We lease welding cells to small metalworking shops and keep them running at our own cost. We need a floor-mounted six-axis robot arm for MIG welding that carries its own wire supply and feeder. It will weld frames and brackets in crowded fixtures, so the torch cable must not snag on clamps or wear through against the arm. Our fitters repair the arms on site. They must be able to change the electrical leads without unbolting the arm from the floor.

The surroundings are hot spatter, grinding dust and the occasional splash. If the control fails, the first three axes must still be stopped physically at the ends of their travel. We need 800 arms a year. This is a mid-priced machine: purchase cost matters, but so does every repair visit. The control cabinet and welding source exist already and stand apart.

| Need | Target or limit |
|---|---|
| Payload, besides the torch | 6 kg, centred at the tool face, up to 50 mm off its axis |
| Reach, base axis to wrist centre | 1,450 mm, to the nearest 10 mm |
| Speed | first three axes at least 110°/s; tool rotation at least 400°/s |
| Base swing | at least 300° |
| Repeatability at the wire | 0.1 mm |
| Mass with a full spool | at most 220 kg |
| Floor fixing | four M16 anchors on a 320 mm square |
| Tool face | 62 h7 spigot, eight M4 on a 56 mm circle, 4 mm dowel |
| Torch cable | 16 mm diameter |
| Wire spool (EN ISO 544) | 300 mm diameter, 103 mm wide, 52 mm bore, 15 kg |
| Supply from the cabinet | 220 V, 3 kVA |
| Protection of motor and plug spaces | IP54 |

# The design

## What reach and load ask of the arm

I put the shoulder 160 mm ahead of the base axis, make the lower arm 580 mm long, and set the wrist centre 680 mm ahead of the elbow axis and 200 mm above it. Stretched out, that gives 160 + 580 + √(680² + 200²) = 1,449 mm.

The worst static case is this stretch with the tool in line. The payload alone asks 6 × 9.81 × (1.289 + 0.124) = 83 N m of J2. With links, motors and torch I estimate 487 N m, still to be measured. At the wrist, the payload's centre lies 124 mm beyond J5 and 50 mm off axis: 6 × 9.81 × √(0.124² + 0.05²) = 7.9 N m.

## The main choices

| Question | Chosen | Alternative, and why it loses |
|---|---|---|
| Torch cable | through J4 and J6 | Outside the forearm: its slack stands out among the clamps |
| J5 and J6 motors | at the forearm's root, with belts | At the wrist: each is 98 mm long without its shaft, and the 124 mm between the fork limbs is already taken by a 121 mm wrist |
| Lower arm | one, on the right | A cheek on each side: the J2 motor reaches 153 mm out to the left, so the second cheek must go round it |
| Links beyond J2 | aluminium | Iron, 2.7 times as dense: a lower arm of about 10 kg gains 17 kg, or 17 × 9.81 × 0.29 = 48 N m at J2, and takes most of the 22 kg that the mass limit leaves |

The feeder rides behind the elbow, so the torch cable runs straight into J4. When the elbow opens fully, the feeder case swings in beside the lower arm. That is why the arm bows outward: at mid-length its inner face is about 139 mm from the centre plane, and the case's side is at 100 mm.

## Six drives

Every motor is a bought servo with brake and absolute encoder. Cycloidal reducers serve J1 to J3, and strain wave units J4 and J5. J6 uses two belts, a mitre pair and a hollow 17:67 gear stage.

| Axis | Motor | Ratio | Rated / peak, N m | Asked |
|---|---|---|---|---|
| J1 | 1.5 kW | 121 | 464 / 1,225 | acceleration only |
| J2 | 2 kW | 121 | 412 / 1,029 | about 487 at full stretch |
| J3 | 750 W | 121 | 167 / 412 | about 160, estimated |
| J4 | 400 W | 80 | 41 / 122 | 7.9 from the payload |
| J5 | 100 W | 100 | 16 / 34 | 7.9, plus wrist and torch |
| J6 | 100 W | 42.6 | 6 / 12 | 6 × 9.81 × 0.05 = 2.9 |

J2 is over its reducer's rating at full stretch. The next size would cure that, but it makes the shoulder wider and heavier. Cells that work stretched out all day would wear out the 190 mm unit early, so the next size must go in. Its seats and screws in turret and arm have to be worked out anew, and so have the J2 stops: the wider unit pushes their lug into the feeder's path.

Six M14 screws hold the lower arm to the J2 output. At 55 kN each and a friction of 0.15, they slip at 6 × 55,000 × 0.15 × 0.047 = 2,300 N m. Hard washers spread the load to 55,000 / 427 = 129 MPa on the aluminium; bare heads would press with about 350 MPa.

## Keeping play out of the tool rotation

The torch bends 45°, so the torch's mouth is about 133 mm off the J6 axis and play there shows in the weld. The pinion runs in an eccentric bush that two set screws turn and lock. Two shims then set the mitre pair. The ring gear is hobbed last, on its ground spigot, so no quench distorts it. The remaining play should be 5.5 arc minutes at most: 0.0016 × 133 = 0.21 mm, or 0.1 mm each way.

## Stopping without the control

At J1 a steel peg 194 mm from the axis meets a polyurethane buffer on each side of an iron rib. The drive's peak presses it with 1,225 / 0.194 = 6.3 kN. At J2 and J3, lugs cast on the lower arm carry two buffers each. These meet a ribbed boss at one end of travel and a cast anvil at the other. The buffers are only pressed, so their screws carry none of the force.

## Leads that twist instead of rubbing

Thirteen leads climb through a tube of 49 mm bore in J1. Nine go on to the arm in a 25 mm sleeve. At J2 the sleeve hangs in a free loop 660 mm long. At J3 a bracket clamps it on the joint's axis, so the arch to the elbow keeps its span and only twists.

Inside J4 a stainless liner shields the cables from the fast input sleeve. A PTFE guide in it separates the torch cable from the wrist's four leads. These leads coil like a clock spring behind the liner.

## Pieces and how they are made

| Pieces | Material | Process |
|---|---|---|
| Base, turret | cast iron | sand cast, milled, painted |
| Lower arm, elbow, forearm, wrist, belt covers | aluminium A356 | sand cast, machined, painted |
| Flat covers, feeder lid and end walls | steel DC01 | laser cut or punched, the feeder's pieces bent; powder coated |
| Connector plate, feeder floor, brackets, motor plates | mild steel S235 | laser cut, some bent; coated or zinc plated |
| Shafts, sleeves, spacers | steel C45 | turned, running seats ground |
| J1 pinion; J6 gears | 16MnCr5; 42CrMo4 | turned, hobbed |
| Tool flange; J4 flange | stainless 303; aluminium 6061-T6 | turned, drilled |
| Cover gaskets | foam | die cut |

At 800 a year sand casting suits the links: the lower arm and elbow are closed hollows that need cores, which steel dies cannot release. In return the shapes carry 1° of draft, main walls of 6 to 9 mm and mostly 3 mm of stock on machined faces. The sheet covers on base, turret and elbow stay flat, so they need no forming tools.

## Building and repairing

The turret gets its J1 reducer on the bench and is bolted to the base from below. The J1 and J2 drives follow, then the lower arm, then the elbow with its J3 drive. The J4 unit goes in from the front. Forearm, liner, wrist and belts follow, then harness, covers, feeder, reel and torch.

The harness plugs are staggered. Each, with the leads beside it, is to be at most 28 mm across, and every passage is 30 mm or more. Sleeve, glands and grip close round the harness afterwards, so it should be possible to change it with the arm bolted down. Large pulleys have one flange, so a belt slides on sideways. The idler's screws are reached through holes in its large pulley.

## Check against the brief

The model below still lacks the larger J2 reducer, the stronger stops and the sealed feeder case. The first two hold up its release for casting; the third must be in before the first arm is built.

| Target | Verdict |
|---|---|
| Payload 6 kg | Missed for continuous work at full stretch: J2 needs about 487 N m against 412 rated. Held still, it is within the 1,029 peak; what acceleration adds has to be worked out. J3 and J5 have little in hand: to be tested |
| Reach | Met: 1,449 mm |
| Speed | Met: slowest main axis 133°/s; tool 500°/s, with its motor at 500 / 6 × 42.6 = 3,550 rpm of 5,000 allowed |
| Base swing | Met: 330°, as the peg meets its buffers 166° to each side, 1° past the range |
| Repeatability 0.1 mm | To be tested. J6 play alone can use it up when the approach direction changes, so the control must turn J6 to each weld from the same side |
| Mass | Not shown yet. The estimate is 188 kg with 5 kg of wire, 198 kg with a full spool. The larger J2 reducer and the stronger stops come on top, with 22 kg in hand, so their mass must be added up and the first arm weighed |
| Floor, tool face, cable, spool | Met: four 18 mm holes on a 320 mm square; 62 h7 spigot, eight M4 on 56 mm, 4 mm dowel; 21 mm bore in the cable's guide; 51 mm hub, 103 mm long, in a guard 348 mm wide inside |
| 220 V, 3 kVA | To be tested. Motor ratings add up to 4.85 kW, so the control must limit joint peaks |
| IP54 | To be tested for the joint motors and their plugs. Missed in the feeder. Its lid is plain, as louvres would let dust and spray in, but the front wall has a notch 19 mm high at its top, and the joints of lid, walls and floor are open. The notch must be closed, a seal that lets the lid come off has to be worked out, and the feed motor's heat in the closed case tested |
| Torch cable neither snags nor wears | To be tested. It runs inside the forearm, but with the wrist bent its slack bows up between the fork limbs. The electrical harness still stands out beside the arm: before release, its sweep must be compared with the buyer's fixtures and a sleeve chosen that bears hot spatter |
| Physical stops | Missed at J1 and J3, not shown at J2: the turret's lug may split at 40 / 36 = 1.1 times the hardest hit, and the elbow's boss may yield. Both must be thickened, J2's hit worked out for its lug, boss and anvil, and all three axes then tested at full speed |
| Leads changed in place | To be tested on the first arm. The layout allows it for the harness. The wrist's four leads, which share the J4 liner with the torch cable, must be tried too. The base's own earth lead ends on a screw inside the connector box, above the cable grip; under the deck it would be hard to reach |
| Mid-range cost | Not costed: drives and castings need quotes for 800 a year. Repair visits aren't forecast either: the lives of reducers, belts and twisting leads are still to be worked out |

The stops are the weakest point. A J1 hit at full speed and stretch is estimated at 33 to 36 kN, and the turret's lug may split at 40 to 45 kN. A J3 hit with its drive still pushing may yield the elbow's boss. Lug and boss must both be thickened until they bear these hits with the margin usual for castings; how much metal that takes has to be worked out. So has the strength of the J1 peg, an M14 screw that the same hit bends at its head. After any such hit, buffers are changed and the castings inspected. No single-axis stop keeps the forearm off the floor, so the control needs zones. The first elbow casting must be sectioned at the J4 seat to look for shrinkage.

design.py (build123d, millimetres) builds the pieces and their assembly, and ends with product, the parts list, where each made piece names the folder of its shop programs. Part 1 of 6:

FILE: design.py
"""Six-axis hollow-wrist welding robot: 1450 mm reach, 6 kg, with wire feeder, reel and torch."""
import functools
import math
from collections import namedtuple

from build123d import *


# ---------------------------------------------------------------- axes
J2_X, J2_Z = 160, 480
ARM_LENGTH, ARM_LEAN = 580, 45
J4_RISE, FORE_LENGTH = 200, 680
J3_X = J2_X - ARM_LENGTH * math.sin(math.radians(ARM_LEAN))
J3_Z = J2_Z + ARM_LENGTH * math.cos(math.radians(ARM_LEAN))
GROUND = Location()  # frame of base and turret
ARM = Pos(J2_X, 0, J2_Z) * Rot(0, -90 - ARM_LEAN, 0)  # origin on J2, x along the arm
ELBOW = Pos(J3_X, 0, J3_Z)  # origin on J3
WRIST = ELBOW * Pos(FORE_LENGTH, 0, J4_RISE)  # frame of forearm and wrist: origin where J4, J5 and J6 meet
J2, J4, CENTRE = (J2_X, J2_Z), (0, J4_RISE), (0, 0)

DRAFT = math.tan(math.radians(1))  # on all cast walls
STOCK = 3  # on cast faces that are machined
LEAD, BREAK, CAST_BREAK = 0.5, 0.3, 1  # lead-in chamfers; broken edges, and those where a cut face meets the cast skin
SLIP, PRESS = 0.03, 0.01  # spigots and sliding seats, off the shaft; interference of bearing seats, twice that in the turret
FLOAT = 1  # the bearings opposite the J4 and J5 units have this much room along their H7 seats, where an O-ring keeps them from creeping
COVER_T, WIDE_COVER_T, GASKET_T, GASKET_SET = 2, 3, 2, 1.3  # flat covers; foam gaskets free and squeezed
CORD, CORD_SET, TRACK_W = 2, 1.6, 2.5  # O-rings free and squeezed, and the width of their grooves
THIN_CORD, THIN_SET, THIN_W = 1.5, 1.3, 1.9  # the same for those in bores
PITCH = {3: 0.5, 4: 0.7, 5: 0.8, 6: 1, 8: 1.25, 10: 1.5, 12: 1.75, 14: 2, 16: 1, 20: 1.5, 32: 1.5}
CLEAR = {3: 3.4, 4: 4.5, 5: 5.5, 6: 6.6, 8: 9, 10: 11, 12: 13.5, 14: 15.5}
HEAD = {3: 5.5, 4: 7, 5: 8.5, 6: 10, 8: 13, 10: 16, 14: 21}
KEY_AF = {3: 2.5, 4: 3, 5: 4, 6: 5, 8: 6, 10: 8, 12: 10, 14: 12}
WASHER = {10: (10.5, 20, 2), 12: (13, 24, 2.5), 14: (15, 28, 2.5)}  # ISO 7089: bore, outside, thickness
UP = (Align.CENTER, Align.CENTER, Align.MIN)
WAYS = {"+X": (1, 0, 0), "-X": (-1, 0, 0), "+Y": (0, 1, 0), "-Y": (0, -1, 0), "+Z": (0, 0, 1), "-Z": (0, 0, -1)}


def polar(r, degrees, centre=CENTRE):
    return centre[0] + r * math.cos(math.radians(degrees)), centre[1] + r * math.sin(math.radians(degrees))


def ring(pcd, n, start=0, centre=CENTRE):
    return [polar(pcd / 2, start + 360 * k / n, centre) for k in range(n)]


def grid(across, along):
    return [(a, b) for a in across for b in along]


def corners(a0, a1, b0, b1, r):
    """A rounded rectangle as the corner circles of a contour."""
    return [(a0 + r, b0 + r, r), (a1 - r, b0 + r, r), (a1 - r, b1 - r, r), (a0 + r, b1 - r, r)]


def slot(at, d, play, way):
    return [(*polar(play, way + 180, at), d / 2), (*polar(play, way, at), d / 2)]


def side_of(at, way, half, r):
    """The two corner circles of a contour's straight side, which has its middle there and looks that way."""
    return [(*polar(side * (half - r), way + 90, polar(-r, way, at)), r) for side in (-1, 1)]


# ---------------------------------------------------------------- bought drive units
# The J4 unit is to its data sheet, in the form with an output spigot. The others have the flanges usual for their size; their lengths and spigots vary by maker
Servo = namedtuple("Servo", "frame pcd m spigot spigot_h shaft shaft_l key flange stator brake cap cap_d")  # key: width, height over the shaft, start
SERVO_130 = Servo(130, 145, 8, 110, 5, 22, 45, (8, 3, 12), 12, 80, 36, 26, 84)  # 1.5 kW, 4.8 N m: J1
SERVO_130L = SERVO_130._replace(flange=14, stator=94)  # 2 kW, 6.4 N m: J2
SERVO_80 = Servo(80, 90, 6, 70, 3, 19, 35, (6, 2.5, 12), 8, 72, 36, 26, 62)  # 750 W, 2.4 N m: J3
SERVO_60 = Servo(60, 70, 5, 50, 3, 14, 24, (5, 2, 7), 7, 66, 29, 19, 52)  # 400 W, 1.27 N m: J4
SERVO_40 = Servo(40, 46, 4, 30, 2.5, 8, 25, (3, 1.2, 12), 5, 50, 30, 18, 36)  # 100 W, 0.32 N m: J5 and J6
Reducer = namedtuple("Reducer", "od flange body front rear out_d out_z pcd n m out_spots out_m bore ratio")


def two_rows(middle, outer, turn):
    """The six output bolts of a two-crank cycloidal reducer."""
    return [polar(r, turn + side + a) for side in (0, 180) for r, a in ((outer, -38), (middle, 0), (outer, 38))]


RV1 = Reducer(222, 24, 182, 54, 14, 150, 58, 208, 8, 8, ring(120, 9), 10, 72, 32.54)
RV2 = Reducer(190, 24, 160, 48, 8, 130, 52, 175, 16, 8, two_rows(43, 49, 107), 14, 36, 121)
RV3 = Reducer(145, 20, 120, 46, 12, 96, 50, 132, 16, 6, two_rows(32, 35, 80), 10, 32, 121)
INPUT_TOP, INPUT_WEB, END_SCREW = 22, 6, (6, 20)  # the input gears of J2 and J3 end at this level; a screw draws their web onto the end of the motor shaft
SW4_OD = 147  # hollow strain wave unit of J4, size 32: flange diameter
SW4_FT = 11  # flange thickness
SW4_PCD = 132  # flange bolt circle
SW4_N = 12  # flange screws
SW4_HOLE = 5.5  # flange screw holes
SW4_BODY = 115  # body diameter below and above the flange, h7 below
SW4_DEPTH = 32.5  # body below the seat
SW4_OUTZ = 25  # output face above the seat
SW4_L = 65.5  # length of the hollow shaft, which is the length over all
SW4_BORE = 36  # free bore for cables
SW4_SHAFT = 44  # shaft diameter at the output
SW4_OUTD = 97  # output face diameter, h7
SW4_PROUD = 4  # the output stands this far out of the case, as a spigot
SW4_OPCD = 72  # output bolt circle
SW4_ON = 12  # output threads
SW4_OM = 5  # output thread
SW4_IND = 54  # input end diameter, h7
SW4_IPCD = 45  # input bolt circle
SW4_IM = 4  # input threads, six, for a pulley or rotor
SW4 = Reducer(SW4_OD, SW4_FT, SW4_BODY, SW4_OUTZ - SW4_PROUD, SW4_DEPTH, SW4_OUTD, SW4_OUTZ, SW4_PCD, SW4_N, 5, ring(SW4_OPCD, SW4_ON), SW4_OM, SW4_SHAFT, 50)
SW5 = Reducer(79, 7, 60, 26, 9, 46, 31, 71, 8, 4, ring(27, 6), 5, 14, 50)
SW4_END, SW4_SPOTS = SW4_L - SW4_OUTZ - 1, ring(SW4_IPCD, 6)  # end of the hollow input shaft
SW5_CAM, SW5_CAM_W = 36, 6  # wave generator
J1_MODULE, J1_TEETH = 2, (21, 78)
J6_MODULE, J6_TEETH, MITRE_MODULE, MITRE_TEETH = 1, (17, 67), 1.25, 20
BACKLASH, J6_BACKLASH, MITRE_BACKLASH = 0.08, 0.02, 0.01  # off each wheel's teeth, in modules; the made wheels are hobbed, not ground
B688, B6000, B6900 = (8, 16, 5), (10, 26, 8), (10, 22, 6)  # bore, outside, width
B6808, B6812, B6813 = (40, 52, 7), (60, 78, 10), (65, 85, 10)
RU_BORE, RU_OD, RU_W, RU_SPLIT = 55, 120, 15, 82  # bolted crossed roller bearing of J6
RU_OUTER, RU_INNER, RU_SUNK = ring(105, 8, 22.5), ring(65, 8, 22.5), 5.4
RU_SPIGOT = (94, 3)  # on the outer ring: it centres J6 in the wrist housing
BELT_PITCH, BELT_W, BELT_BACK, BELT_LAND, PULLEY_L, PULLEY_FLANGE = 3, 9, 0.8, 0.38, 13, 1.2  # HTD 3M
Belt = namedtuple("Belt", "driven driver teeth way")  # teeth of both pulleys and of the belt; direction from driven to driver
BELT_4, BELT_5, BELT_6A, BELT_6B = Belt(64, 40, 103, -97.5), Belt(40, 20, 233, 166), Belt(60, 20, 150, 176.5), Belt(72, 20, 187, 162.5)
BELT_PLAY = 2  # motor plates and idler slide this far each way, to tension the belts


def pitch_r(teeth):
    return teeth * BELT_PITCH / (2 * math.pi)


def centres(belt):
    """The distance of the pulleys at which the belt is taut."""
    r1, r2, c = pitch_r(belt.driven), pitch_r(belt.driver), belt.teeth * BELT_PITCH / 3
    for _ in range(30):
        a = math.asin((r1 - r2) / c)
        c += (belt.teeth * BELT_PITCH - 2 * c * math.cos(a) - r1 * (math.pi + 2 * a) - r2 * (math.pi - 2 * a)) / 2
    return c


# ---------------------------------------------------------------- base
BASE_R, BASE_H, BASE_WALL = 182, 174, 9
FOOT_TIP, FOOT_HALF, FOOT_H, GUSSET_T, GUSSET_H = 178, 56, 31, 12, 98
ANCHORS = grid((-160, 160), (-160, 160))  # four 18 holes on a 320 square, for M16 socket head screws
DOWELS = [(166, 124), (-166, -124)]  # 12 H7
EYES, EYE_Z = [polar(198, -45), polar(198, 135)], 30
EYE_WEB = 7  # the drum leaves no room to turn an eye, so a nut in the sole holds it
STOP_HALF, STOP_PAD = 11, (44, 14, 25, 5)  # J1 stop, a rib from the drum to the box's roof; length, height, thickness and floor of its two buffers
STOP_PAD_AT, STOP_PAD_SCREW = (-203, 167), (-14, 0)  # each buffer's screw lies outside the peg's path
DECK_Z, DECK_T = 86, 18  # carries the J1 output
TROUGH_Z = DECK_Z - 5  # floor of the trough round the J1 reducer
# Grease goes into J1 above the centre gear, and drives the old grease down through the reducer and out along a way in the deck, to a plug in the drum
GREASE_1, DRAIN_1, DRAIN_Z, GREASE_WAY = (10, -50), (-10, 56), DECK_Z - DECK_T / 2, 8
BOX_X, BOX_HALF, BOX_Z, BOX_NECK = -297, 110, (16, 172), (-232, 159)
BOX_FACE = corners(-BOX_HALF, BOX_HALF, *BOX_Z, 12)
BOX_SPOTS = grid((-103, 103), (30, 94, 158))
BOX_WINDOW = corners(14 - BOX_HALF, BOX_HALF - 14, BOX_Z[0] + 12, BOX_Z[1] - 12, 10)
SOCKETS, SOCKET_CUT, SOCKET_SPOTS = [(-62, 94), (-6, 94)], (35, 86), grid((-16, 16), (-51.5, 51.5))  # Han 16B bulkhead pattern
BOARD_AT, BOARD_SIZE, BOARD_T, BOARD_GAP = (57, 94), (66, 96), 1.6, 8
BOARD_SPOTS, BOARD_PLUG = grid((-28, 28), (-43, 43)), (-8, 39)
CELLS, CELL_PEGS = [(-11, 20), (11, 20)], [(6, -2.75), (-6, -49.23)]  # plus pins of two AA holders, and their pegs
FLOOR_Z = 8  # the drum stands this far off the floor
HEM_R, HEM_HALF = BASE_R - DRAFT * FLOOR_Z, 25  # its lower edge is broken for so many degrees each way from midway between two feet
FLOOR_D, FLOOR_SPOTS = 344, ring(328, 6, 30)  # bottom plate
TUBE_D, TUBE_BORE, TUBE_FLANGE, TUBE_TOP, TUBE_SPOTS = 55, 49, (84, 5), 212, ring(72, 3)
# The leads that climb J1: diameter, place in the bundle, socket (0 power, 1 signal), and place on that socket. The first nine are the arm's. From the turret to the elbow
# they fill two thirds of a zipped sleeve's 23 bore, packed as here; in the grip and the tube they lie the same way, but further apart
HARNESS_D = 25
LOOM = {"J3 power": (8, (-5, 5.5), 0, (-10, 30)), "J3 signal": (6, (8, 1.5), 1, (0, -30)), "J4 power": (6, (-7.5, -1.5), 0, (-10, 10)), "J4 signal": (5, (-5.5, -7), 1, (-10, -20)),
        "wrist power": (7, (1, -7.5), 0, (-10, -30)), "wrist signal": (6, (7, -4.5), 1, (-10, -30)), "feeder": (8, (3, 6.5), 0, (0, -10)), "sensor": (4, (1, 0), 1, (10, 20)),
        "arm earth": (4, (-2.5, -2.5), 0, (0, -30)),
        "J1 power": (9, (-8, 15), 0, (10, 30)), "J1 signal": (6, (-3.5, 20.5), 1, (0, -10)), "J2 power": (8, (8, 15), 0, (10, 20)), "J2 signal": (6, (3.5, 20.5), 1, (10, -30))}
LOOM_Y, LOOM_SPREAD = -8, 1.25  # middle of the arm's bundle, and how far the leads lie apart
CABLE_WAY = corners(-46, 46, BOX_Z[0] + 10, DECK_Z - DECK_T - 4, 10)  # from the connector box to the room under the deck
GRIP_X, GRIP_Z, GRIP_L, GRIP_H = -186, 46, 12, 40  # the grip closes that way, on a pad in the box
EARTH = (-50, 78)  # the base's earth screw, on the same pad above the grip; its seat stays free of paint
GRIP_SPOTS = grid((-58, 58), [GRIP_Z])

# ---------------------------------------------------------------- turret
J1_SEAT = DECK_Z + RV1.out_z
SKIRT_R, SKIRT_Z, DRUM_R, DRUM_TOP, TURRET_WALL, TURRET_FLOOR = 174, 177, 160, 288, 8, 194
J1_MOTOR, J1_MOTOR_Z = (-J1_MODULE * sum(J1_TEETH) / 2, 0), 205
J1_GEAR_Z, J1_GEAR_W, GEAR_ROOM_Z = 163, 16, 182
J1_SEAL, J1_SEAL_Z = (55, 72, 8), GEAR_ROOM_Z + B6813[2] + 2  # above the centre gear's bearing
HOUSE_HALF, HOUSE_TOP = 112, 349
HOUSE = [(-188, 204, 14), (101, 204, 14), (97, 370, 18), (44, 377, -24), (-188, 339, 14)]
TOP_COVER, TOP_WINDOW = corners(-198, 48, -108, 108, 10), corners(-186, 30, -92, 92, 16)
TOP_SPOTS = grid((-189, -75, 39), (-100, 100))
SIDE_Y = -198
SIDE = [(-133, 207, 12), (120, 207, 12), (120, 283, 12), (56, 325, 12), (-133, 325, 12)]
SHOULDER, SHOULDER_Y = corners(40, 134, 250, 339, 12), -125  # the box is square behind its slanted corner
SIDE_SPOTS = [(-137, 203), (124, 203), (125, 287), (55, 330), (-137, 329)]
SIDE_WINDOW = [(-121, 219, 10), (108, 219, 10), (108, 277, 10), (52, 313, 10), (-121, 313, 10)]
SADDLE_SPOTS = [(13, 305), (62, 302), (97, 280), (-117, 284), (-117, 244)]
PORT_Y, PORT_R, PORT_T, PORT_SPOTS, PORT_SLIT = -172, 30, 7, [(-21, -15), (21, -15)], 125
PORT_HOLE, PORT_BORE = 34, 32  # in the casting and in the port: the harness's plugs pass, and a slit seal then fills both
J2_SEAT, J2_MOTOR_Y, UPRIGHT_Y, UPRIGHT_FLARE = -32, -3, (-29, 32), [(98, 150), (64, 400, 200), (32, 530, 150)]
UPRIGHT = [(66, 194, 14), (150, 194, 14), (*J2, RV2.od / 2)]
ZERO_BLOCK, STOP_BOSS, PEG_X = corners(140, 168, 560, 592, 3), (176, 358), 194
TAB_TOP = SKIRT_Z + 12
ZERO_TAB = corners(-12, 12, SKIRT_Z + 0.5, TAB_TOP, 2)  # marks the zero of J1
# Each axis is zeroed by a gauge pin through two reamed holes: J2 with the lower arm upright, the others as drawn
ZERO_PIN, LONG_ZERO_PIN = 4, 6
ZERO_1, ZERO_2, ZERO_3, ZERO_4, ZERO_5, ZERO_6 = (0, 174.5), (105, 10), (78, -30), 233.5, (-17, -42), (0, -86)
MARKS_5, MARKS_6 = grid([-74], (-14, 0, 14)), grid((-14, 0, 14), [-88])  # rows of small blind holes in the front of the J5 hub and of the wrist's drum
REEL_PAD, REEL_Y, REEL_PAD_SPOTS = corners(-148, -68, 204, 274, 14), 157, grid((-130, -86), (220, 258))
J2_GLAND, GLAND_M, GLAND_SEAT, GLAND_HOLES = (10, 319), 32, 43, ((8, 5), (6, -6))  # diameter and offset of the power and the signal cable
VENT_2 = (-16, J2_Z)  # each gear room has a port on either side of its reducer
REEL, REEL_PLATE_T, GUARD_R, GUARD_W, HUB_SPOTS = (-108, 511), 8, 178, 128, ring(76, 4, 45)
SPOOL_D, SPOOL_W, SPOOL_BORE = 300, 103, 52  # D300 spool of EN ISO 544

# ---------------------------------------------------------------- lower arm
# along, outer face, inner face, half width, edge radius, crown
ARM_ROWS = [(0, -143, -60, 96, 5, 3), (30, -156, -61, 91, 7, 3), (65, -179, -66, 82, 10, 3), (110, -204, -86, 71, 15, 4), (170, -222, -117, 63, 20, 4),
            (250, -230, -136, 59, 22, 4), (330, -227, -139, 57, 22, 4), (400, -217, -130, 57, 20, 4), (460, -197, -108, 60, 16, 4), (505, -165, -85, 65, 11, 3),
            (545, -143, -76, 69, 7, 3), (ARM_LENGTH, -136, -74, 71, 5, 3)]
ARM_WALL, ARM_ROOM = 8, (2, 10)  # the rows between which it is hollow
J3, J3_SEAT = (ARM_LENGTH, 0), -52
HUB2_FACE, HUB2_SEAT, HUB2_FLOOR, HUB2_PAD, HUB2_D = -65, -95, -101, -110, 195
HUB3_FACE, HUB3_SEAT, HUB3_FLOOR, HUB3_PAD, HUB3_D = -79, -116, -119, -127, 151
POCKET_2 = [(0, 0, 84), (66, -42, 20), (69, 0, 20), (66, 42, 20)]
POCKET_3 = [(*J3, 62), (488, 0, 26)]
WINDOW_2, WINDOW_3 = corners(-182, -137, -38, 38, 9), corners(-176, -140, -20, 20, 9)
CLAMP_PAD, CLAMP_Y, CLAMP_SPOTS = corners(56, 100, -34, 34, 5), -136, [(65, -24), (65, 24)]
ARM_EARTH, TIE_SPOT = (78, 24), (518, 0)
ARM_BUSH_X, ARM_BUSH_AT = (455, 467), (-158, 0)  # keeps the harness off the upper window's edges
# A bracket stands like a mast in the upper pocket, and its saddle clamp holds the harness on the J3 axis. From there the harness arches over to the elbow's gland.
# The arch turns with the elbow and keeps its span and its shape: J3 only twists it
MAST_T, MAST_W, MAST_HEAD, MAST_TOP, MAST_CLAMP_Y = 4, 18, (64, 16), -262, -254
MAST_TOE, MAST_X, MAST_SPOTS = ARM_LENGTH - 22, ARM_LENGTH + HARNESS_D / 2 - 0.4, grid((ARM_LENGTH - 14, ARM_LENGTH - 3), [0])
MAST_BEND = 90  # radius of the fixed bend from the bush to that clamp
HARNESS_ARCH = [(3, -325, -83), (20, -387, -64), (62, -436, -32), (124, -450, 7), (181, -420, 47), (209, -363, 80), (207, -298, 101), (177, -205, 109)]  # off the axis, y, heading
# From the turret's port to the clamp in the lower pocket the harness stands out in a free loop, 660 long, which swings round as J2 turns
HARNESS_LOOP = [((153, -256, 401), (0.2, -0.9, 0.1)), ((235, -330, 434), (0.9, -0.1, 0.5)), ((307, -254, 507), (-0.1, 1, 0.4)), ((246, -160, 500), (-0.9, 0.4, -0.4))]  # point, heading
ARM_STUDS = [(118, 36, -208), (258, 24, -233), (408, 14, -218)]  # bosses for hose clips
ARM_SPOT = (8, 6)  # size of the spot faces on which holes start in the sloping inner wall
ARM_DRAINS, ARM_ZEROS = (-139.5, -130.5), (-33, -89)  # their floors: at the drains behind the upper bosses, and at the two zero holes
LUG_DRAIN = (8, 72)  # the drain behind the lowest boss runs through the J2 stop lug
GREASE_2, GREASE_3, GREASE_BOSS = polar(50, 197), polar(34, 350), (17, 3)

# ---------------------------------------------------------------- elbow
BARREL_R, BARREL_X, ELBOW_WALL = 78, (15, 238), 9
TRUNK_Y, SHELF_Z = (-49, 30), 80
TRUNK = [(0, 0, 75), (104, 85, 110), (200, 180, 14), (27, 180, 14), (3, 93, -10), (-48, 71, 12)]
TRUNK_ROOM = [(95, -14, 8), (145, 48, 42), (196, 95, 8), (196, 122, 8), (95, 122, 8)]
ELBOW_BOX, ELBOW_SIDE_Y = [(17, 91, 5), (151, 100, 14), (151, 213, 14), (17, 222, 5)], -102
ELBOW_LID, ELBOW_WINDOW = corners(18, 165, 86, 227, 13), corners(33, 151, 100, 213, 12)
ELBOW_SPOTS, GROMMET = grid((28, 156), (95, 218)) + [(28, 145), (80, 93)], (80, 135)
BLOCK_SPOTS = [(63, 108), (80, 108), (97, 108)]
# Behind the cover a carrier's flange holds three plug pairs, with their axes along x and room for the leads at both ends
CARRIER_T, CARRIER_X, CARRIER_Z, FLANGE_X, FLANGE_Y, FLANGE_FOOT = 2, (55, 104), (102, 211), 110, -63, 147
CARRIER_Y, PLUG_X, PLUG_Y, PLUG_EAR = ELBOW_SIDE_Y - GASKET_SET + CARRIER_T, (86, 123), -81, 1.8
PLUGS = {"Plug block": (199, 18, 14), "Signal plug block": (180, 22, 14), "Feeder plug block": (162, 14, 10)}  # height, and the size of the housing
REAR_COVER = [(-93, 95, 9), (21, 95, 9), (34, 126, -4), (*J4, BARREL_R - 1), (-76, 231, -4), (-93, 218, 9)]
REAR_SPOTS = [(-96, 92), (24, 91), polar(73, -20, J4), polar(73, 45, J4), polar(73, 115, J4), (-97, 208)]
REAR_WINDOW = [(-88, 100, 3), (16, 100, 3), (34, 126, -15), (*J4, BARREL_R - 12), (-76, 231, -15), (-88, 213, 3)]
REAR_HOLE, REAR_OUTLETS = 36, [(-76, 126), (-76, 108)]  # for the feeder's and the sensor's lead
TOP_PADS, RIB, ELBOW_BOSS = (corners(18, 40, 260, 288, 4), corners(82, 104, 260, 288, 4)), corners(80, 152, 28, 100, 12), (88, 14)
J3_MOTOR_Y, J3_GLAND, VENT_3 = -10, (125, 50), (-24, 0)
J4_SEAT, J4_RECESS, BULKHEAD, J4_BELT_X = 204.5, 148, (56, 68), 43.5
J4_MOTOR = polar(centres(BELT_4), BELT_4.way, J4)
PLATE_T, MOTOR_WINDOW = 5, corners(-53, 22, 93, 158, 5)
J4_PLATE = [(-63, 104, 9), (15, 100, 5), (25, 150, -5), (36, 168, 9), (*J4, -B6808[1] / 2 - BELT_PLAY - 1), (-42, 174, 9), (-63, 152, 9)]
J4_PLATE_SPOTS = [(-63, 106), (-63, 150), (-42, 172), (36, 168)]
SHELF_SPOTS = grid((-44, -14), (-24, 12))
# The liner turns with the forearm and guards the cables from the fast sleeve. A guide tube in it keeps the torch cable apart from the wrist's four leads
LINER_D, LINER_BORE, LINER_REAR, LINER_END_D = 30, 28, 33.5, 32.4
TORCH_CABLE_D, TORCH_GUIDE, TORCH_GUIDE_X, TORCH_CABLE_Z = 16, (23, 21), 17, -2.3
LINER_LEADS, LINER_LEAD_R = (102, 54, 78, 126), 11.6  # at these angles the leads lie above the guide
# Behind the liner the leads coil side by side like a clock spring, between the rear cover and a guard over the belt, and end under a clip on the guard.
# The coil is 450 long. At the ends of J4's range it closes to a radius of 30 and opens to 65, so that the leads bend and are not twisted
COIL_START, COIL_TURN, COIL_R, COIL_LANES = -30, 420, (34, 55), (25.1, 16.2, 20.5, 29.4)
LEAD_GUARD_X, LEAD_GUARD_R, POST_L, POST_SPOTS = 34, 64, 20, [polar(54, a, J4) for a in (20, 90, 160)]
CLIP_SPOT, CLIP_WAY, CLIP_BORE, CLIP_T, CLIP_REACH, CLIP_LEADS = (-69, 150), 135, 10.5, 1.2, 12, (180, 90, 0, 270)

# ---------------------------------------------------------------- stops of J2 and J3
# Beside each hub, a lug on the lower arm's inner side carries two polyurethane buffers. Just past one end of the range a buffer meets
# the lock boss of the turret or the elbow, which a rib backs; just past the other end, its fellow meets a cast anvil
J2_RANGE, J3_RANGE, OVERRUN = [ARM_LEAN - 80, ARM_LEAN + 150], [-125 - ARM_LEAN, 75 - ARM_LEAN], 2
Buffer = namedtuple("Buffer", "size m spots tapped y seats")  # size: as at J1; tapped: depth of its screws' threads; seats: the middle of each on the lug, and the way it looks
BUFFER_2 = Buffer((32, 36, 30, 5), 4, grid((-9, 9), [-11]), 9, -50, [((114, 0), -90), ((110, 66), 145)])
BUFFER_3 = Buffer((22, 15, 16, 3.5), 3, [CENTRE], 6, -59.5, [((491, 9), 74), ((491, -9), -74)])
PAD_SET = 0.2  # the screws squeeze a buffer's floor by this much
LUG_2_Y, LUG_2_X = (-32, -78, -118), (130, 130, 154)  # top, knee and root of the J2 lug, and its outer side at each, which keeps clear of the feeder's sweep
LUG_3_Y, LUG_3_X, LUG_3_FLARE = (-52, -68, -104), (504, 477), 20  # top, knee and root of the J3 lug, its two ends, and how much each flank widens
ANVIL_2, ANVIL_3 = [(55, 350, 3), (100, 378, 3)], [(0, 0, -75), (-20, 75, 2), (-20, 81, 2)]  # their outlines behind the face that is struck
STOP_Y_2, STOP_Y_3 = -56, -66  # tops of boss and anvil
BOSS_RIB_2, BOSS_PAD_2 = (30, 195), corners(140, 215, 335, 385, 12)  # length and direction of the rib; the wall under it is doubled
BOSS_RIB_3 = corners(ELBOW_BOSS[0] - 6, ELBOW_BOSS[0] + 6, ELBOW_BOSS[1], 45, 2)

# ---------------------------------------------------------------- feeder
BRACKET_X, BRACKET_Y, BRACKET_T, BRACKET_H, TONGUE = (-288, -10), (-70, 30), 4, 24, (58, -54)
BRACKET_WEB = 8  # the flanges stop short of the web, so that the rear cover comes off past them
BRACKET_ROW = [(BRACKET_X[0] + 12 + 27 * k, SHELF_Z + 15) for k in range(6)]  # holes for hose ties, all round
FEEDER_X, FEEDER_Y, FEEDER_Z, FEEDER_BEVEL, LID_T, END_T, END_FLANGE = (-330, -140), (-100, 62), (107, 302), 22, 1.5, 2, 20  # with the elbow wide open, the case's upper rear edge lies beside the J2 lug
FEEDER_FLOOR_T, SPACER_L = 4, FEEDER_Z[0] - SHELF_Z - BRACKET_T
FEEDER_SPOTS = grid((-274, -190), (-48, 13))
END_SPOTS, FOOT_HOLE, LID_HOLE, LID_Z = (-66, 21), 13, 12, (122, 258)
FEEDER_OUTLETS, EURO_HOLE, WIRE_HOLE, CLINCH_HOLE = [(-45, 150), (-72, 140)], 32, 12, 5.4  # feeder's and sensor's lead, torch socket, grommets, clinch nuts
POWER_INLET, POWER_M, GAS_INLET, GAS_M = (36, 150), 20, (6, 140), 10

# ---------------------------------------------------------------- forearm
ROOT_X, ROOT_R, NECK_R, MOUTH_R, MOUTH_X, SLANT_X = -432, 74, 57, 42, -415, -345
LIMB = [(0, 0, 56), (-290, -377, 495), (-398, 96, 22), (-398, 20, 22), (-378, 108, 110), (-255, -285, -300)]
LIMB_IN, LIMB_FLOOR, LIMB_RIM, LIMB_WALL, LIMB_SEAT = 62, 68, 90, 7, 66
SHELL_H, SHELL_T, SHELL_STOCK = 20, 4, 2
LIMB_SPOTS = [(27, 41), (-202, 103), (-408, 106), (-392, 6), (-218, 20), (27, -41)]
BRIDGE = [(-408, 12, 12), (-350, 12, 12), (-290, 4, -40), (-176, 58, 14), (-178, 91, 14), (-290, -377, 494), (-398, 96, 21)]
BRIDGE_ROOM, BRIDGE_HALF = [(-405, 58, 8), (-177, 58, 8), (-179, 90, 8), (-280, 11, 100), (-400, 97, 13)], 54
ROOT_BOLTS, ROOT_BOLT_X, ROOT_HOLE = [polar(65, a) for a in (202.5, 247.5, 292.5, 337.5)], -420, 7
MOUTH_BOLTS = [polar(34, a) for a in (15, 75, 105, 165)]
LEAD_WINDOW, LEAD_SEAL_Z = corners(-404, -378, -13, 13, 10), (44, 48)  # the wrist cables climb through here
WRIST_LEADS = [(4.5, -388, -4), (4, -396, 7.5), (4.5, -388, 4), (4, -396, -7.5)]  # diameter, x and y there: power and signal of J5, then of J6
BUSH_D, BUSH_FLANGE, BUSH_SPOTS, ROOT_PILOT = 36, (54, 4), ring(45, 3, 30), 50
ROOT_DOWEL, ROOT_SLOT = (0, 50), (6.02, 0.5)  # the pilot centres the forearm, and the dowel only clocks it, in a slot of that width and radial play
MOUTH_SUNK = 2  # the seats of the mouth bolts and of the liner's bush are spot faces, this far into the cored floor of the mouth
HAND_HOLES = corners(-402, -334, 54, 100, 8), corners(-326, -252, 54, 98, 8)  # under the right and the left belt cover, to the far motor's plugs
HUB5_Y, J5_SEAT = -38, -58
BELT_Y = 84  # middle of the motor belts; the second J6 belt lies one pulley further out
J5_MOTOR, IDLER = polar(centres(BELT_5), BELT_5.way), polar(centres(BELT_6B), BELT_6B.way)
J6_MOTOR = polar(centres(BELT_6A), BELT_6A.way, IDLER)
SMALL_PLATE, SMALL_PLATE_SPOTS = corners(-24, 24, -35, 35, 6), grid((-14, 14), (-29, 29))
PLATE_BOSS = (13, 12)  # diameter and length: under the bridge, round the lower front screw of the J5 motor's plate
IDLER_D, IDLER_FLANGE, IDLER_SPOTS, IDLER_END = 24, 52, ring(40, 3, -90), 48

# ---------------------------------------------------------------- wrist and torch
CHEEK_R, CHEEK_IN, CHEEK_RIGHT, CHEEK_LEFT = 40, 23, -36, 60
WRIST_R, WRIST_TOP, WRIST_FACE, GEAR_CASE, GEAR_ROOF = 60, -60, -100, 92, -66
J6_BORE, J6_NECK = 45, 49
PINION_Y, MITRE_BACK, MITRE_SHIM, CROSS_BORE = J6_MODULE * sum(J6_TEETH) / 2, 23, 0.5, 37
MITRE_SEAT = MITRE_BACK + MITRE_SHIM
# The J6 ring gear is hobbed last, on its ground spigot, from steel of 30 HRC: no quench warps it, and its flanks bear 550 MPa of the 750 allowed (ISO 6336-5).
# The solid pinion has hardened teeth, and is held by them while its seat is ground. So each wheel runs true to 0.02.
# The pinion runs in an eccentric bush, which two set screws on its flat turn and lock, to 0.01 of play at the tightest tooth and so 0.04 at the loosest.
# The mitre pair is set after that, to 0.02: the bush's shim gives the height of one gear, and the trunnion's shim the place of the other.
# In all that is 5.5 arc minutes at the flange at most, or 0.1 each way at the wire's tip
ECCENTRIC_D, THROW, ECCENTRIC_FLAT, SETTING_SHIM = 28, 0.5, 11.5, 0.5
PIN_D, PIN_AT, KEY_W, KEY_L, KEY_SUNK, KEYWAY_T = 3, 18.5, 3, 10, 1.8, {3: 1.4, 5: 2.3}  # spring pins from the mitre gears' apex; DIN 6885 keys of the pulleys
PINION_BEARING, J6_GEAR_Z, J6_GEAR_W = -58, -77.5, 10
ECCENTRIC_Z, CIRCLIP_Z = (PINION_BEARING - MITRE_SEAT) / 2, PINION_BEARING - SETTING_SHIM - 1.2
ECCENTRIC_AT, ADJUSTERS = (-THROW, PINION_Y), grid((PINION_Y - 5, PINION_Y + 5), [ECCENTRIC_Z])
GREASE_6 = (0, -72)
CABLE_BEAD = [(32, WRIST_TOP), (31.5, WRIST_TOP + 5, 3), (24.5, WRIST_TOP + 5, 3), (24, WRIST_TOP)]  # the torch cable bends over it
TRUNNION_SPOTS, TRUNNION_TOP = ring(48, 4, 45), 80
FLANGE_D, FLANGE_Z, FLANGE_SPIGOT = 88, -124, (62, 6)  # tool face: 62 h7 spigot, 8 x M4 on 56, 4 H7 dowel
TOOL_SPOTS, TOOL_DOWEL = ring(56, 8), (38, 0)
ADAPTER_Z, SENSOR_SPOTS = -138, ring(77, 6, 30)
SENSOR_D, SENSOR_END, BOOT_END, HOLDER_END = 66, -195, -262, -291
SENSOR_DOWEL, SENSOR_ROLLERS = polar(35, 120), SENSOR_END + 13  # they clock the sensor on its adapter, and the holder in the sensor
# The cable's fitting is the torch's seat. Two set screws clamp it by its flat, through the holder's insulating lining. The neck's spigot is keyed in its nose,
# and a union nut draws the neck's collar onto the nose's end: current, gas and preload pass from metal to metal, and the neck fits one way only
LINING_END, FITTING_SEAT, CABLE_END, HOLDER_SCREWS = HOLDER_END - 1, HOLDER_END + 3, HOLDER_END + 45, grid([0], (HOLDER_END + 9, HOLDER_END + 21))
NOSE_M, NOSE_END, NECK_SPIGOT, NECK_COLLAR, NECK_KEY = 16, HOLDER_END - 11, (10, 16), (14.5, 4), (3, 12)  # diameter and length; width and length
NECK_D, NECK_START, NECK_KNEE, NECK_BEND, NECK_ANGLE, NECK_RUN, NOZZLE_L = 20, -312, -344, 70, 45, 96, 92


# ================================================================ drawing aids
def spot(way, level, at=CENTRE):
    """The point at a level along an axis; at holds its other two coordinates, in the order x, y, z."""
    return Vector(*at[:"XYZ".index(way[1])], level, *at["XYZ".index(way[1]):])


def place(way, level, at=CENTRE, turn=0):
    """A frame there whose z looks that way."""
    return Plane(spot(way, level, at), x_dir=(0, 1, 0) if way[1] == "X" else (1, 0, 0), z_dir=WAYS[way]).location * Rot(0, 0, turn)


def tangents(circles, inset=0.0):
    """For circles (a, b, r) in counter-clockwise order, hollow where r is negative: where the outline joins, passes and leaves each."""
    discs = [(a, b, r - inset) for a, b, r in circles]
    normals = [math.degrees(math.atan2(q[1] - p[1], q[0] - p[0]) - math.acos((p[2] - q[2]) / math.dist(p[:2], q[:2]))) for p, q in zip(discs, discs[1:] + discs[:1])]
    sweeps = [(n - m) % 360 if d[2] > 0 else -((m - n) % 360) for d, m, n in zip(discs, normals[-1:] + normals, normals)]
    return [[polar(d[2], n - s * f, d) for f in (1, 0.5, 0)] for d, n, s in zip(discs, normals, sweeps)]


def contour(circles, inset=0.0, axis="Z", level=0.0):
    """The face inside arcs of those circles and their common tangents, square to an axis."""
    arcs = [[spot("+" + axis, level, p) for p in arc] for arc in tangents(circles, inset)]
    return Face(Wire([edge for a, b in zip(arcs, arcs[1:] + arcs[:1]) for edge in (Edge.make_three_point_arc(*a), Edge.make_line(a[2], b[0]))]))


def slab(circles, axis, low, high, inset=0.0):
    return Solid.extrude(contour(circles, inset, axis, low), spot("+" + axis, high - low))


def drafted(circles, axis, levels, parting=0.0, inset=0.0, edges=(0, 0)):
    """A prism through those levels that narrows away from the parting, with the edges of its two ends rounded."""
    solid = Solid.make_loft([contour(circles, inset + DRAFT * abs(level - parting), axis, level).outer_wire() for level in levels], ruled=True)
    for level, r in zip((levels[0], levels[-1]), edges):
        if r:
            solid = solid.fillet(r, solid.edges().filter_by_position(getattr(Axis, axis), level - 0.01, level + 0.01))
    return solid


def rod(axis, low, high, d, at=CENTRE, end_d=None):
    plane = Plane(place("+" + axis, low, at))
    return Solid.make_cone(d / 2, end_d / 2, high - low, plane) if end_d else Solid.make_cylinder(d / 2, high - low, plane)


def section(points, plane=Plane.XZ):
    """A face through (a, b) or (a, b, corner radius)."""
    with BuildSketch() as sketch:
        Polygon(*[p[:2] for p in points], align=None)
        for p in points:
            if len(p) > 2:
                fillet(sketch.vertices().sort_by_distance((*p[:2], 0))[0], p[2])
    return plane * sketch.face()


def stepped(steps, inside=False, lead=LEAD):
    """The (r, z) outline of steps (diameter, from, to), rising in z, with a chamfer on each free corner."""
    way, points = -1 if inside else 1, []
    for k, (d, low, high) in enumerate(steps):
        below, above = (not 0 <= j < len(steps) or way * (d - steps[j][0]) > 4 * lead for j in (k - 1, k + 1))
        points += [(d / 2 - way * lead, low), (d / 2, low + lead)] if below else [(d / 2, low)]
        points += [(d / 2, high - lead), (d / 2 - way * lead, high)] if above else [(d / 2, high)]
    return points


def turned(outside, bore=(), lead=LEAD):
    """The half section of a turned piece."""
    return section(stepped(outside, lead=lead) + (stepped(bore, True, lead)[::-1] if bore else [(0, outside[-1][2]), (0, outside[0][1])]))


def gear(module, teeth, backlash, over=0.0):
    """An involute wheel, 20 degrees, with a tooth on +x; over draws the tips on past the blank."""
    pitch = module * teeth / 2
    base, tip, root = pitch * math.cos(math.radians(20)), pitch + module + over, pitch - 1.25 * module
    involute = lambda r: math.degrees(math.tan(a := math.acos(min(base / r, 1))) - a)
    half = lambda r: math.degrees((math.pi / 2 - backlash) / teeth) + involute(pitch) - involute(r)
    foot = root + 0.4 * module
    flank = [(root, half(foot) + math.degrees(0.22 * module / root)), *((r, half(r)) for r in (foot + (tip - foot) * k / 4 for k in range(5)))]
    edges = []
    for k in range(teeth):
        rise, fall = ([polar(r, 360 * k / teeth + side * a) for r, a in flank] for side in (-1, 1))
        edges += [Edge.make_spline([Vector(p) for p in rise]), Edge.make_line(rise[-1], fall[-1]), Edge.make_spline([Vector(p) for p in fall[::-1]]),
                  Edge.make_line(fall[0], polar(root, 360 * (k + 1) / teeth - flank[0][1]))]
    return Face(Wire(edges))


# Machined features, as on a drawing's hole table. way: the side that the tool comes from; level: the face that it starts from.
Flat = namedtuple("Flat", "name way level outline rise")  # all within a rounded rectangle is taken down to the level
Bore = namedtuple("Bore", "name way level at d depth cored fit", defaults=(0, False))  # cored: the diameter that is open already; a fit has a lead-in
Lead = namedtuple("Lead", "name way level at d depth")  # the lead-in of a bore that was cut from the other side
Groove = namedtuple("Groove", "name way level at d depth bore")
Track = namedtuple("Track", "name way level at bore")  # a groove in a face, for an O-ring of that bore
Slot = namedtuple("Slot", "name way level spots d play turn depth fit", defaults=(False,))  # runs play to each side of its spot; a fit has its flanks finished
Drill = namedtuple("Drill", "name way level spots d depth reamed", defaults=(False,))
Sink = namedtuple("Sink", "name way level spots d depth")  # flat-bottomed counterbores
Tap = namedtuple("Tap", "name way level spots m depth through", defaults=(False,))


def removed(cut):
    """What a machined feature takes away."""
    down = lambda at, d, depth, over=0.0: Solid.make_cylinder(d / 2, depth + over, Plane(place(cut.way, cut.level, at)).offset(-depth))
    if isinstance(cut, Flat):
        return [Solid.extrude(contour(cut.outline, 0, cut.way[1], cut.level), Vector(WAYS[cut.way]) * cut.rise)]
    if isinstance(cut, Bore) and cut.fit:
        half = section([(0, -cut.depth), (cut.d / 2, -cut.depth), (cut.d / 2, -LEAD), (cut.d / 2 + LEAD, 0), (0, 0)])
        return [place(cut.way, cut.level, cut.at) * Solid.revolve(half, 360, Axis.Z)]
    if isinstance(cut, Track):
        return [down(cut.at, cut.bore + CORD + TRACK_W, CORD_SET, 1) - down(cut.at, cut.bore + CORD - TRACK_W, CORD_SET, 1)]
    if isinstance(cut, Slot):
        return [Solid.extrude(contour(slot(at, cut.d, cut.play, cut.turn), 0, cut.way[1], cut.level), Vector(WAYS[cut.way]) * -cut.depth) for at in cut.spots]
    if isinstance(cut, Lead):
        return [place(cut.way, cut.level, cut.at) * rod("Z", -2 * LEAD, 0, cut.d - 2 * LEAD, CENTRE, cut.d + 2 * LEAD)]
    if isinstance(cut, (Bore, Groove)):
        return [down(cut.at, cut.d, cut.depth)]
    if isinstance(cut, Tap) and not cut.through:
        return [down(at, cut.m, cut.depth, 1).fuse(down(at, tap_drill(cut.m), cut.depth + 3 * PITCH[cut.m])) for at in cut.spots]
    return [down(at, cut.m if isinstance(cut, Tap) else cut.d, cut.depth, 0 if isinstance(cut, Sink) else 1) for at in cut.spots]


def tap_drill(m):
    return round(m - PITCH[m] + 0.01, 1)


def machine(cuts):
    for seats in (True, False):  # faces and bores first, then the holes in them
        if tools := [solid for cut in cuts if isinstance(cut, (Flat, Bore, Groove)) == seats for solid in removed(cut)]:
            add(tools, mode=Mode.SUBTRACT)


def moved(spots, to):
    return [(a + to[0], b + to[1]) for a, b in spots]


def case_spots(unit, centre=CENTRE):
    return ring(unit.pcd, unit.n, 180 / unit.n, centre)


def servo_spots(servo, centre=CENTRE):
    return ring(servo.pcd, 4, 45, centre)


def ring_groove(name, way, level, at, d, bore=0):
    """In a bore, for a thin O-ring round a diameter; level: the middle of the groove."""
    return Groove(name, way, level + int(way[0] + "1") * THIN_W / 2, at, d + 2 * THIN_SET, THIN_W, bore or d)

def vent(axis, servo, x, rim, at):
    """A plugged hole from behind into the room between a reducer and its motor."""
    return [Drill(f"{axis} vent", "-X", x - rim, [at], tap_drill(8), rim - servo.spigot / 2 + 4), Tap(f"{axis} vent plug", "-X", x - rim, [at], 8, 12)]


def around(circles, margin=15):
    """A rounded rectangle that clears a contour."""
    box = contour(circles).bounding_box()
    return corners(round(box.min.X) - margin, round(box.max.X) + margin, round(box.min.Y) - margin, round(box.max.Y) + margin, 25)


# ================================================================ castings: the outer body, the room that cores leave, and what is machined
@functools.cache
def base_body():
    with BuildPart() as body:
        revolve(section([(0, -STOCK), (BASE_R, -STOCK), (BASE_R - DRAFT * BASE_H, BASE_H, 3), (BASE_R - BASE_WALL - 3, BASE_H, 3),
                         (BASE_R - BASE_WALL - 5, DECK_Z - 5, 8), (RV1.out_d / 2 + 14, DECK_Z - 5, 4), (RV1.out_d / 2 + 12, DECK_Z + 2 + STOCK), (0, DECK_Z + 2 + STOCK)]), Axis.Z)
        tip = FOOT_TIP * math.sqrt(2)
        foot = drafted([(165, 5 - FOOT_HALF, 5), (tip - FOOT_HALF + 4, 5 - FOOT_HALF, 5), (tip - 8, 0, 6), (tip - FOOT_HALF + 4, FOOT_HALF - 5, 5), (165, FOOT_HALF - 5, 5)],
                       "Z", (-STOCK, FOOT_H), -STOCK, edges=(0, 2))
        gussets = [Solid.make_loft([contour(corners(166, reach, y - GUSSET_T / 2 + lean, y + GUSSET_T / 2 - lean, 2), 0, "Z", z).outer_wire()
                                    for reach, lean, z in ((tip - FOOT_HALF + 2, 0, FOOT_H - 4), (172, 1.3, GUSSET_H))], ruled=True)
                   for y in (GUSSET_T / 2 + 1.5 - FOOT_HALF, FOOT_HALF - 1.5 - GUSSET_T / 2)]
        with PolarLocations(0, 4, 45):
            add([foot, *gussets])
        add(slab(corners(-BOX_HALF, BOX_HALF, BOX_Z[0], BOX_NECK[1], 12), "X", BOX_NECK[0], -130) - rod("Z", 0, 200, 2 * BASE_R - 14))
        box = slab(BOX_FACE, "X", BOX_X - STOCK, BOX_NECK[0])
        add(box.chamfer(STOCK + CAST_BREAK, None, box.faces().sort_by(Axis.X)[0].edges()))  # facing leaves this edge blunt
        add(drafted(corners(BOX_NECK[0] - 5, -176, -STOP_HALF, STOP_HALF, 3), "Z", (BOX_NECK[1] - 5, BASE_H - 0.5), BOX_NECK[1]))  # stop for the turret's peg
        add(drafted(corners(DRAIN_1[0] - 10, DRAIN_1[0] + 10, RV1.out_d / 2, BASE_R - 5, 3), "Z", (TROUGH_Z - 1, DECK_Z + 1), TROUGH_Z, edges=(0, 2)))  # rib over the grease way
    return body.part


@functools.cache
def base_room():
    with BuildPart() as room:
        revolve(section([(0, -10), (FLOOR_D / 2 - 16, -10), (FLOOR_D / 2 - 16, 24, 3), (BASE_R - BASE_WALL - 1, 34, 4), (BASE_R - BASE_WALL - 2, DECK_Z - DECK_T, 8),
                         (RV1.out_d / 2 + 8, DECK_Z - DECK_T), (RV1.out_d / 2 + 5, DECK_Z - DECK_T - STOCK), (0, DECK_Z - DECK_T - STOCK)]), Axis.Z)
        add(slab(corners(8 - BOX_HALF, BOX_HALF - 8, BOX_Z[0] + 8, BOX_NECK[1] - 9, 8), "X", BOX_X + 14, -140) - rod("Z", 0, 200, 2 * BASE_R))
        add(slab(corners(8 - BOX_HALF, BOX_HALF - 8, BOX_Z[0] + 8, BOX_Z[1] - BASE_WALL, 8), "X", BOX_X + 14, BOX_NECK[0] - BASE_WALL))  # the raised roof is as thin as the walls
        add(slab(BOX_WINDOW, "X", BOX_X - 10, BOX_X + 20))
        add(slab(corners(-70, 70, BOX_Z[0], EARTH[1] + 8, 6), "X", GRIP_X, GRIP_X + 20) - rod("Z", 0, 200, 2 * BASE_R - 2), mode=Mode.SUBTRACT)
        add(slab(CABLE_WAY, "X", -200, -120))
    return room.part


TUBE_TRACK, J1_TRACK = Track("seal of the cable tube", "-Z", DECK_Z - DECK_T, CENTRE, 60), Track("seal of the J1 output", "+Z", DECK_Z, CENTRE, 85)
DRAIN_TRACK = Track("seal of the grease way", "+Z", DECK_Z, DRAIN_1, GREASE_WAY + 2)
BASE_CUTS = [
    Flat("sole", "-Z", 0, corners(-235, 215, -215, 215, 25), STOCK),
    Bore("relief between the feet", "-Z", 0, CENTRE, 2 * BASE_R + 1, FLOOR_Z, FLOOR_D - 34),
    Bore("under the deck", "-Z", DECK_Z - DECK_T - STOCK, CENTRE, RV1.out_d, STOCK),
    Tap("bottom plate", "-Z", FLOOR_Z, FLOOR_SPOTS, 5, 10),
    Tap("cable tube", "-Z", DECK_Z - DECK_T, TUBE_SPOTS, 5, 10),
    TUBE_TRACK,
    Drill("eyes", "-Z", 0, EYES, CLEAR[12], FOOT_H + 1),
    Sink("eye nuts", "-Z", 0, EYES, 26, EYE_Z - EYE_WEB),
    Drill("anchors", "-Z", 0, ANCHORS, 18, FOOT_H + 1),
    Drill("dowels", "-Z", 0, DOWELS, 12, FOOT_H + 1, True),
    Bore("deck", "+Z", DECK_Z + 2 + STOCK, CENTRE, RV1.out_d + 40, STOCK),
    Bore("seat of the J1 output", "+Z", DECK_Z + 2, CENTRE, RV1.out_d, 2, 0, True),
    Bore("cable tube", "+Z", DECK_Z, CENTRE, TUBE_D, DECK_T + 1, 0, True),
    Drill("J1 output bolts", "+Z", DECK_Z, RV1.out_spots, CLEAR[RV1.out_m], DECK_T + 1),
    J1_TRACK,
    DRAIN_TRACK,
    Drill("grease way", "+Z", DECK_Z, [DRAIN_1], GREASE_WAY, DECK_Z - DRAIN_Z),
    Sink("anchor heads", "+Z", FOOT_H + 1, ANCHORS, 26, 3),
    Sink("eye collars", "+Z", FOOT_H + 1, EYES, 31, FOOT_H + 1 - EYE_Z),
    Flat("connector face", "-X", BOX_X, around(BOX_FACE), STOCK)]
# The trough round the J1 reducer drains outward through the drum; the fixture's holes in its floor are plugged
BASE_FIXTURE = Tap("fixture bolts", "+Z", TROUGH_Z, ring(260, 4, 45), 10, TROUGH_Z - DECK_Z + DECK_T + 1, True)
STOP_SIDES = [("-Y", -STOP_HALF, STOP_PAD_AT), ("+Y", STOP_HALF, STOP_PAD_AT)]
DRAIN_PLUG = Tap("J1 drain plug", "+Y", BASE_R - 1, [(DRAIN_1[0], DRAIN_Z)], 12, 17)
BASE_TAPS = [Tap("connector plate", "-X", BOX_X, BOX_SPOTS, 4, 9), Tap("cable grip", "-X", GRIP_X, GRIP_SPOTS, 5, 11), Tap("earth", "-X", GRIP_X, [EARTH], 5, 10), *(Tap("stop pad", way, y, moved([STOP_PAD_SCREW], at), 4, STOP_HALF, True) for way, y, at in STOP_SIDES),
             Drill("drains", "+Y", BASE_R - 2, grid((DRAIN_1[0] - 30, DRAIN_1[0] + 30), [TROUGH_Z + 4]), 10, 24), Drill("J1 zero", "+Z", BASE_H, [ZERO_1], ZERO_PIN, 8, True),
             Drill("grease way", "+Y", DRAIN_PLUG.level, DRAIN_PLUG.spots, tap_drill(DRAIN_PLUG.m), DRAIN_PLUG.level - DRAIN_1[1] + GREASE_WAY / 2 + 1), DRAIN_PLUG]


def make_base():
    with BuildPart() as base:
        add(base_body())
        add(base_room(), mode=Mode.SUBTRACT)
        machine([*BASE_CUTS, BASE_FIXTURE, *BASE_TAPS])
        hem = section([(HEM_R - CAST_BREAK - 1, FLOOR_Z - 1), (HEM_R + 1, FLOOR_Z - 1), (HEM_R + 1, FLOOR_Z + CAST_BREAK + 1)])
        with PolarLocations(0, 4, -HEM_HALF):
            add(Solid.revolve(hem, 2 * HEM_HALF, Axis.Z), mode=Mode.SUBTRACT)
    return base.part


def port_frame():
    """On the slanted corner of the turret's box, z out of the wall."""
    arcs = tangents(SIDE, -DRAFT * (PORT_Y - SIDE_Y))
    low, high = spot("-Y", PORT_Y, arcs[2][2]), spot("-Y", PORT_Y, arcs[3][0])
    along = (low - high).normalized()
    return Plane((low + high) / 2, x_dir=along, z_dir=along.cross(Vector(0, 1, 0)) - Vector(0, DRAFT, 0))


def upright():
    """The web that carries J2: its left face flares toward the skirt."""
    (near, far), (foot, low) = UPRIGHT_Y, UPRIGHT_FLARE[0]
    with BuildPart() as web:
        add(drafted(UPRIGHT, "Y", (near, 0, foot + 2), edges=(4, 0)))
        extrude(section([*UPRIGHT_FLARE, (far, 600), (foot + 10, 600), (foot + 10, low)], Plane.YZ), 300, dir=(1, 0, 0), mode=Mode.SUBTRACT)
    return web.part


def anvil(buffer, pivot, turn, half, centre=CENTRE):
    """The struck side of an anvil: it lies on a lug's rear buffer when the arm is turned so far, with its pivot at that centre."""
    at, way = max(buffer.seats, key=lambda seat: seat[1])
    face = (Vector(polar(buffer.size[2] - PAD_SET, way, at)) - Vector(pivot)).rotate(Axis.Z, turn) + Vector(centre)
    return side_of((face.X, face.Y), way + turn + 180, half, 2)


@functools.cache
def turret_body():
    with BuildPart() as body:
        revolve(section([(0, J1_SEAT - STOCK), (RV1.od / 2 + 4, J1_SEAT - STOCK), (RV1.od / 2 + 4, SKIRT_Z, 6), (SKIRT_R, SKIRT_Z), (SKIRT_R, SKIRT_Z + 12, 3),
                         (DRUM_R, SKIRT_Z + 22, 20), (DRUM_R, DRUM_TOP, 24), (0, DRUM_TOP + 24)]), Axis.Z)
        add(drafted(SIDE, "Y", (SIDE_Y - STOCK, 0), inset=DRAFT * SIDE_Y))
        fillet(body.edges(Select.NEW).sort_by_distance((132, -90, 250))[0], 5)
        add(drafted(HOUSE, "Y", (-HOUSE_HALF, 0, HOUSE_HALF), edges=(6, 6)))
        add(upright())
        fillet(body.edges(Select.NEW).sort_by_distance((113, UPRIGHT_Y[0], 330))[0], 8)
        add(drafted(SHOULDER, "Y", (SHOULDER_Y, -20), edges=(3, 0)))
        add(rod("Z", J1_SEAT + 4, SKIRT_Z + 5, 70, J1_MOTOR))
        add(rod("Y", J2_SEAT - STOCK, -20, RV2.od - 2, J2, RV2.od - 1))
        add(drafted(ZERO_BLOCK, "Y", (UPRIGHT_Y[0] + 1, 0, 4), edges=(1.5, 1.5)))
        add([drafted(ZERO_TAB, "Y", sorted((side * BASE_R, side * (DRUM_R - 4))), side * BASE_R) for side in (-1, 1)])
        add(rod("Y", STOP_Y_2, -20, 22, STOP_BOSS, 26))
        reach, way = BOSS_RIB_2
        loft([contour(slot(polar(length / 2, way, STOP_BOSS), width, length / 2, way), 0, "Y", y) for length, width, y in ((2, 16, STOP_Y_2 + 1), (reach, 20, UPRIGHT_Y[0] + 1))], ruled=True)
        add(drafted(anvil(BUFFER_2, CENTRE, 90 + ARM_LEAN - J2_RANGE[0] + OVERRUN, 16, J2) + ANVIL_2, "Y", (STOP_Y_2, 0), inset=DRAFT * BUFFER_2.y))
        add(drafted([(150, 186, 5), (PEG_X + 8, 186, 5), (PEG_X + 8, 206, 5), (165, 230, 5)], "Y", (-19, 0, 19), edges=(3, 3)))
        add(rod("Z", SKIRT_Z - 2, 190, 24, (PEG_X, 0)))
        add(drafted(REEL_PAD, "Y", (HOUSE_HALF - 20, REEL_Y + STOCK), REEL_Y + STOCK - 200, inset=-200 * DRAFT))
        add(rod("Y", 0.5, UPRIGHT_FLARE[0][0], 167, J2, 171), mode=Mode.SUBTRACT)  # the J2 motor is sunk in here
        add(rod("Y", J2_SEAT - STOCK - 1, J2_SEAT + RV2.rear - STOCK, RV2.body - 6, J2, RV2.body - 8), mode=Mode.SUBTRACT)
        add([rod("Y", -30, 0, SERVO_130.spigot - 6, J2, SERVO_130.spigot - 8), rod("Y", 0, 1, SERVO_130.spigot - 8, J2, SERVO_130.spigot - 7)], mode=Mode.SUBTRACT)
    return body.part
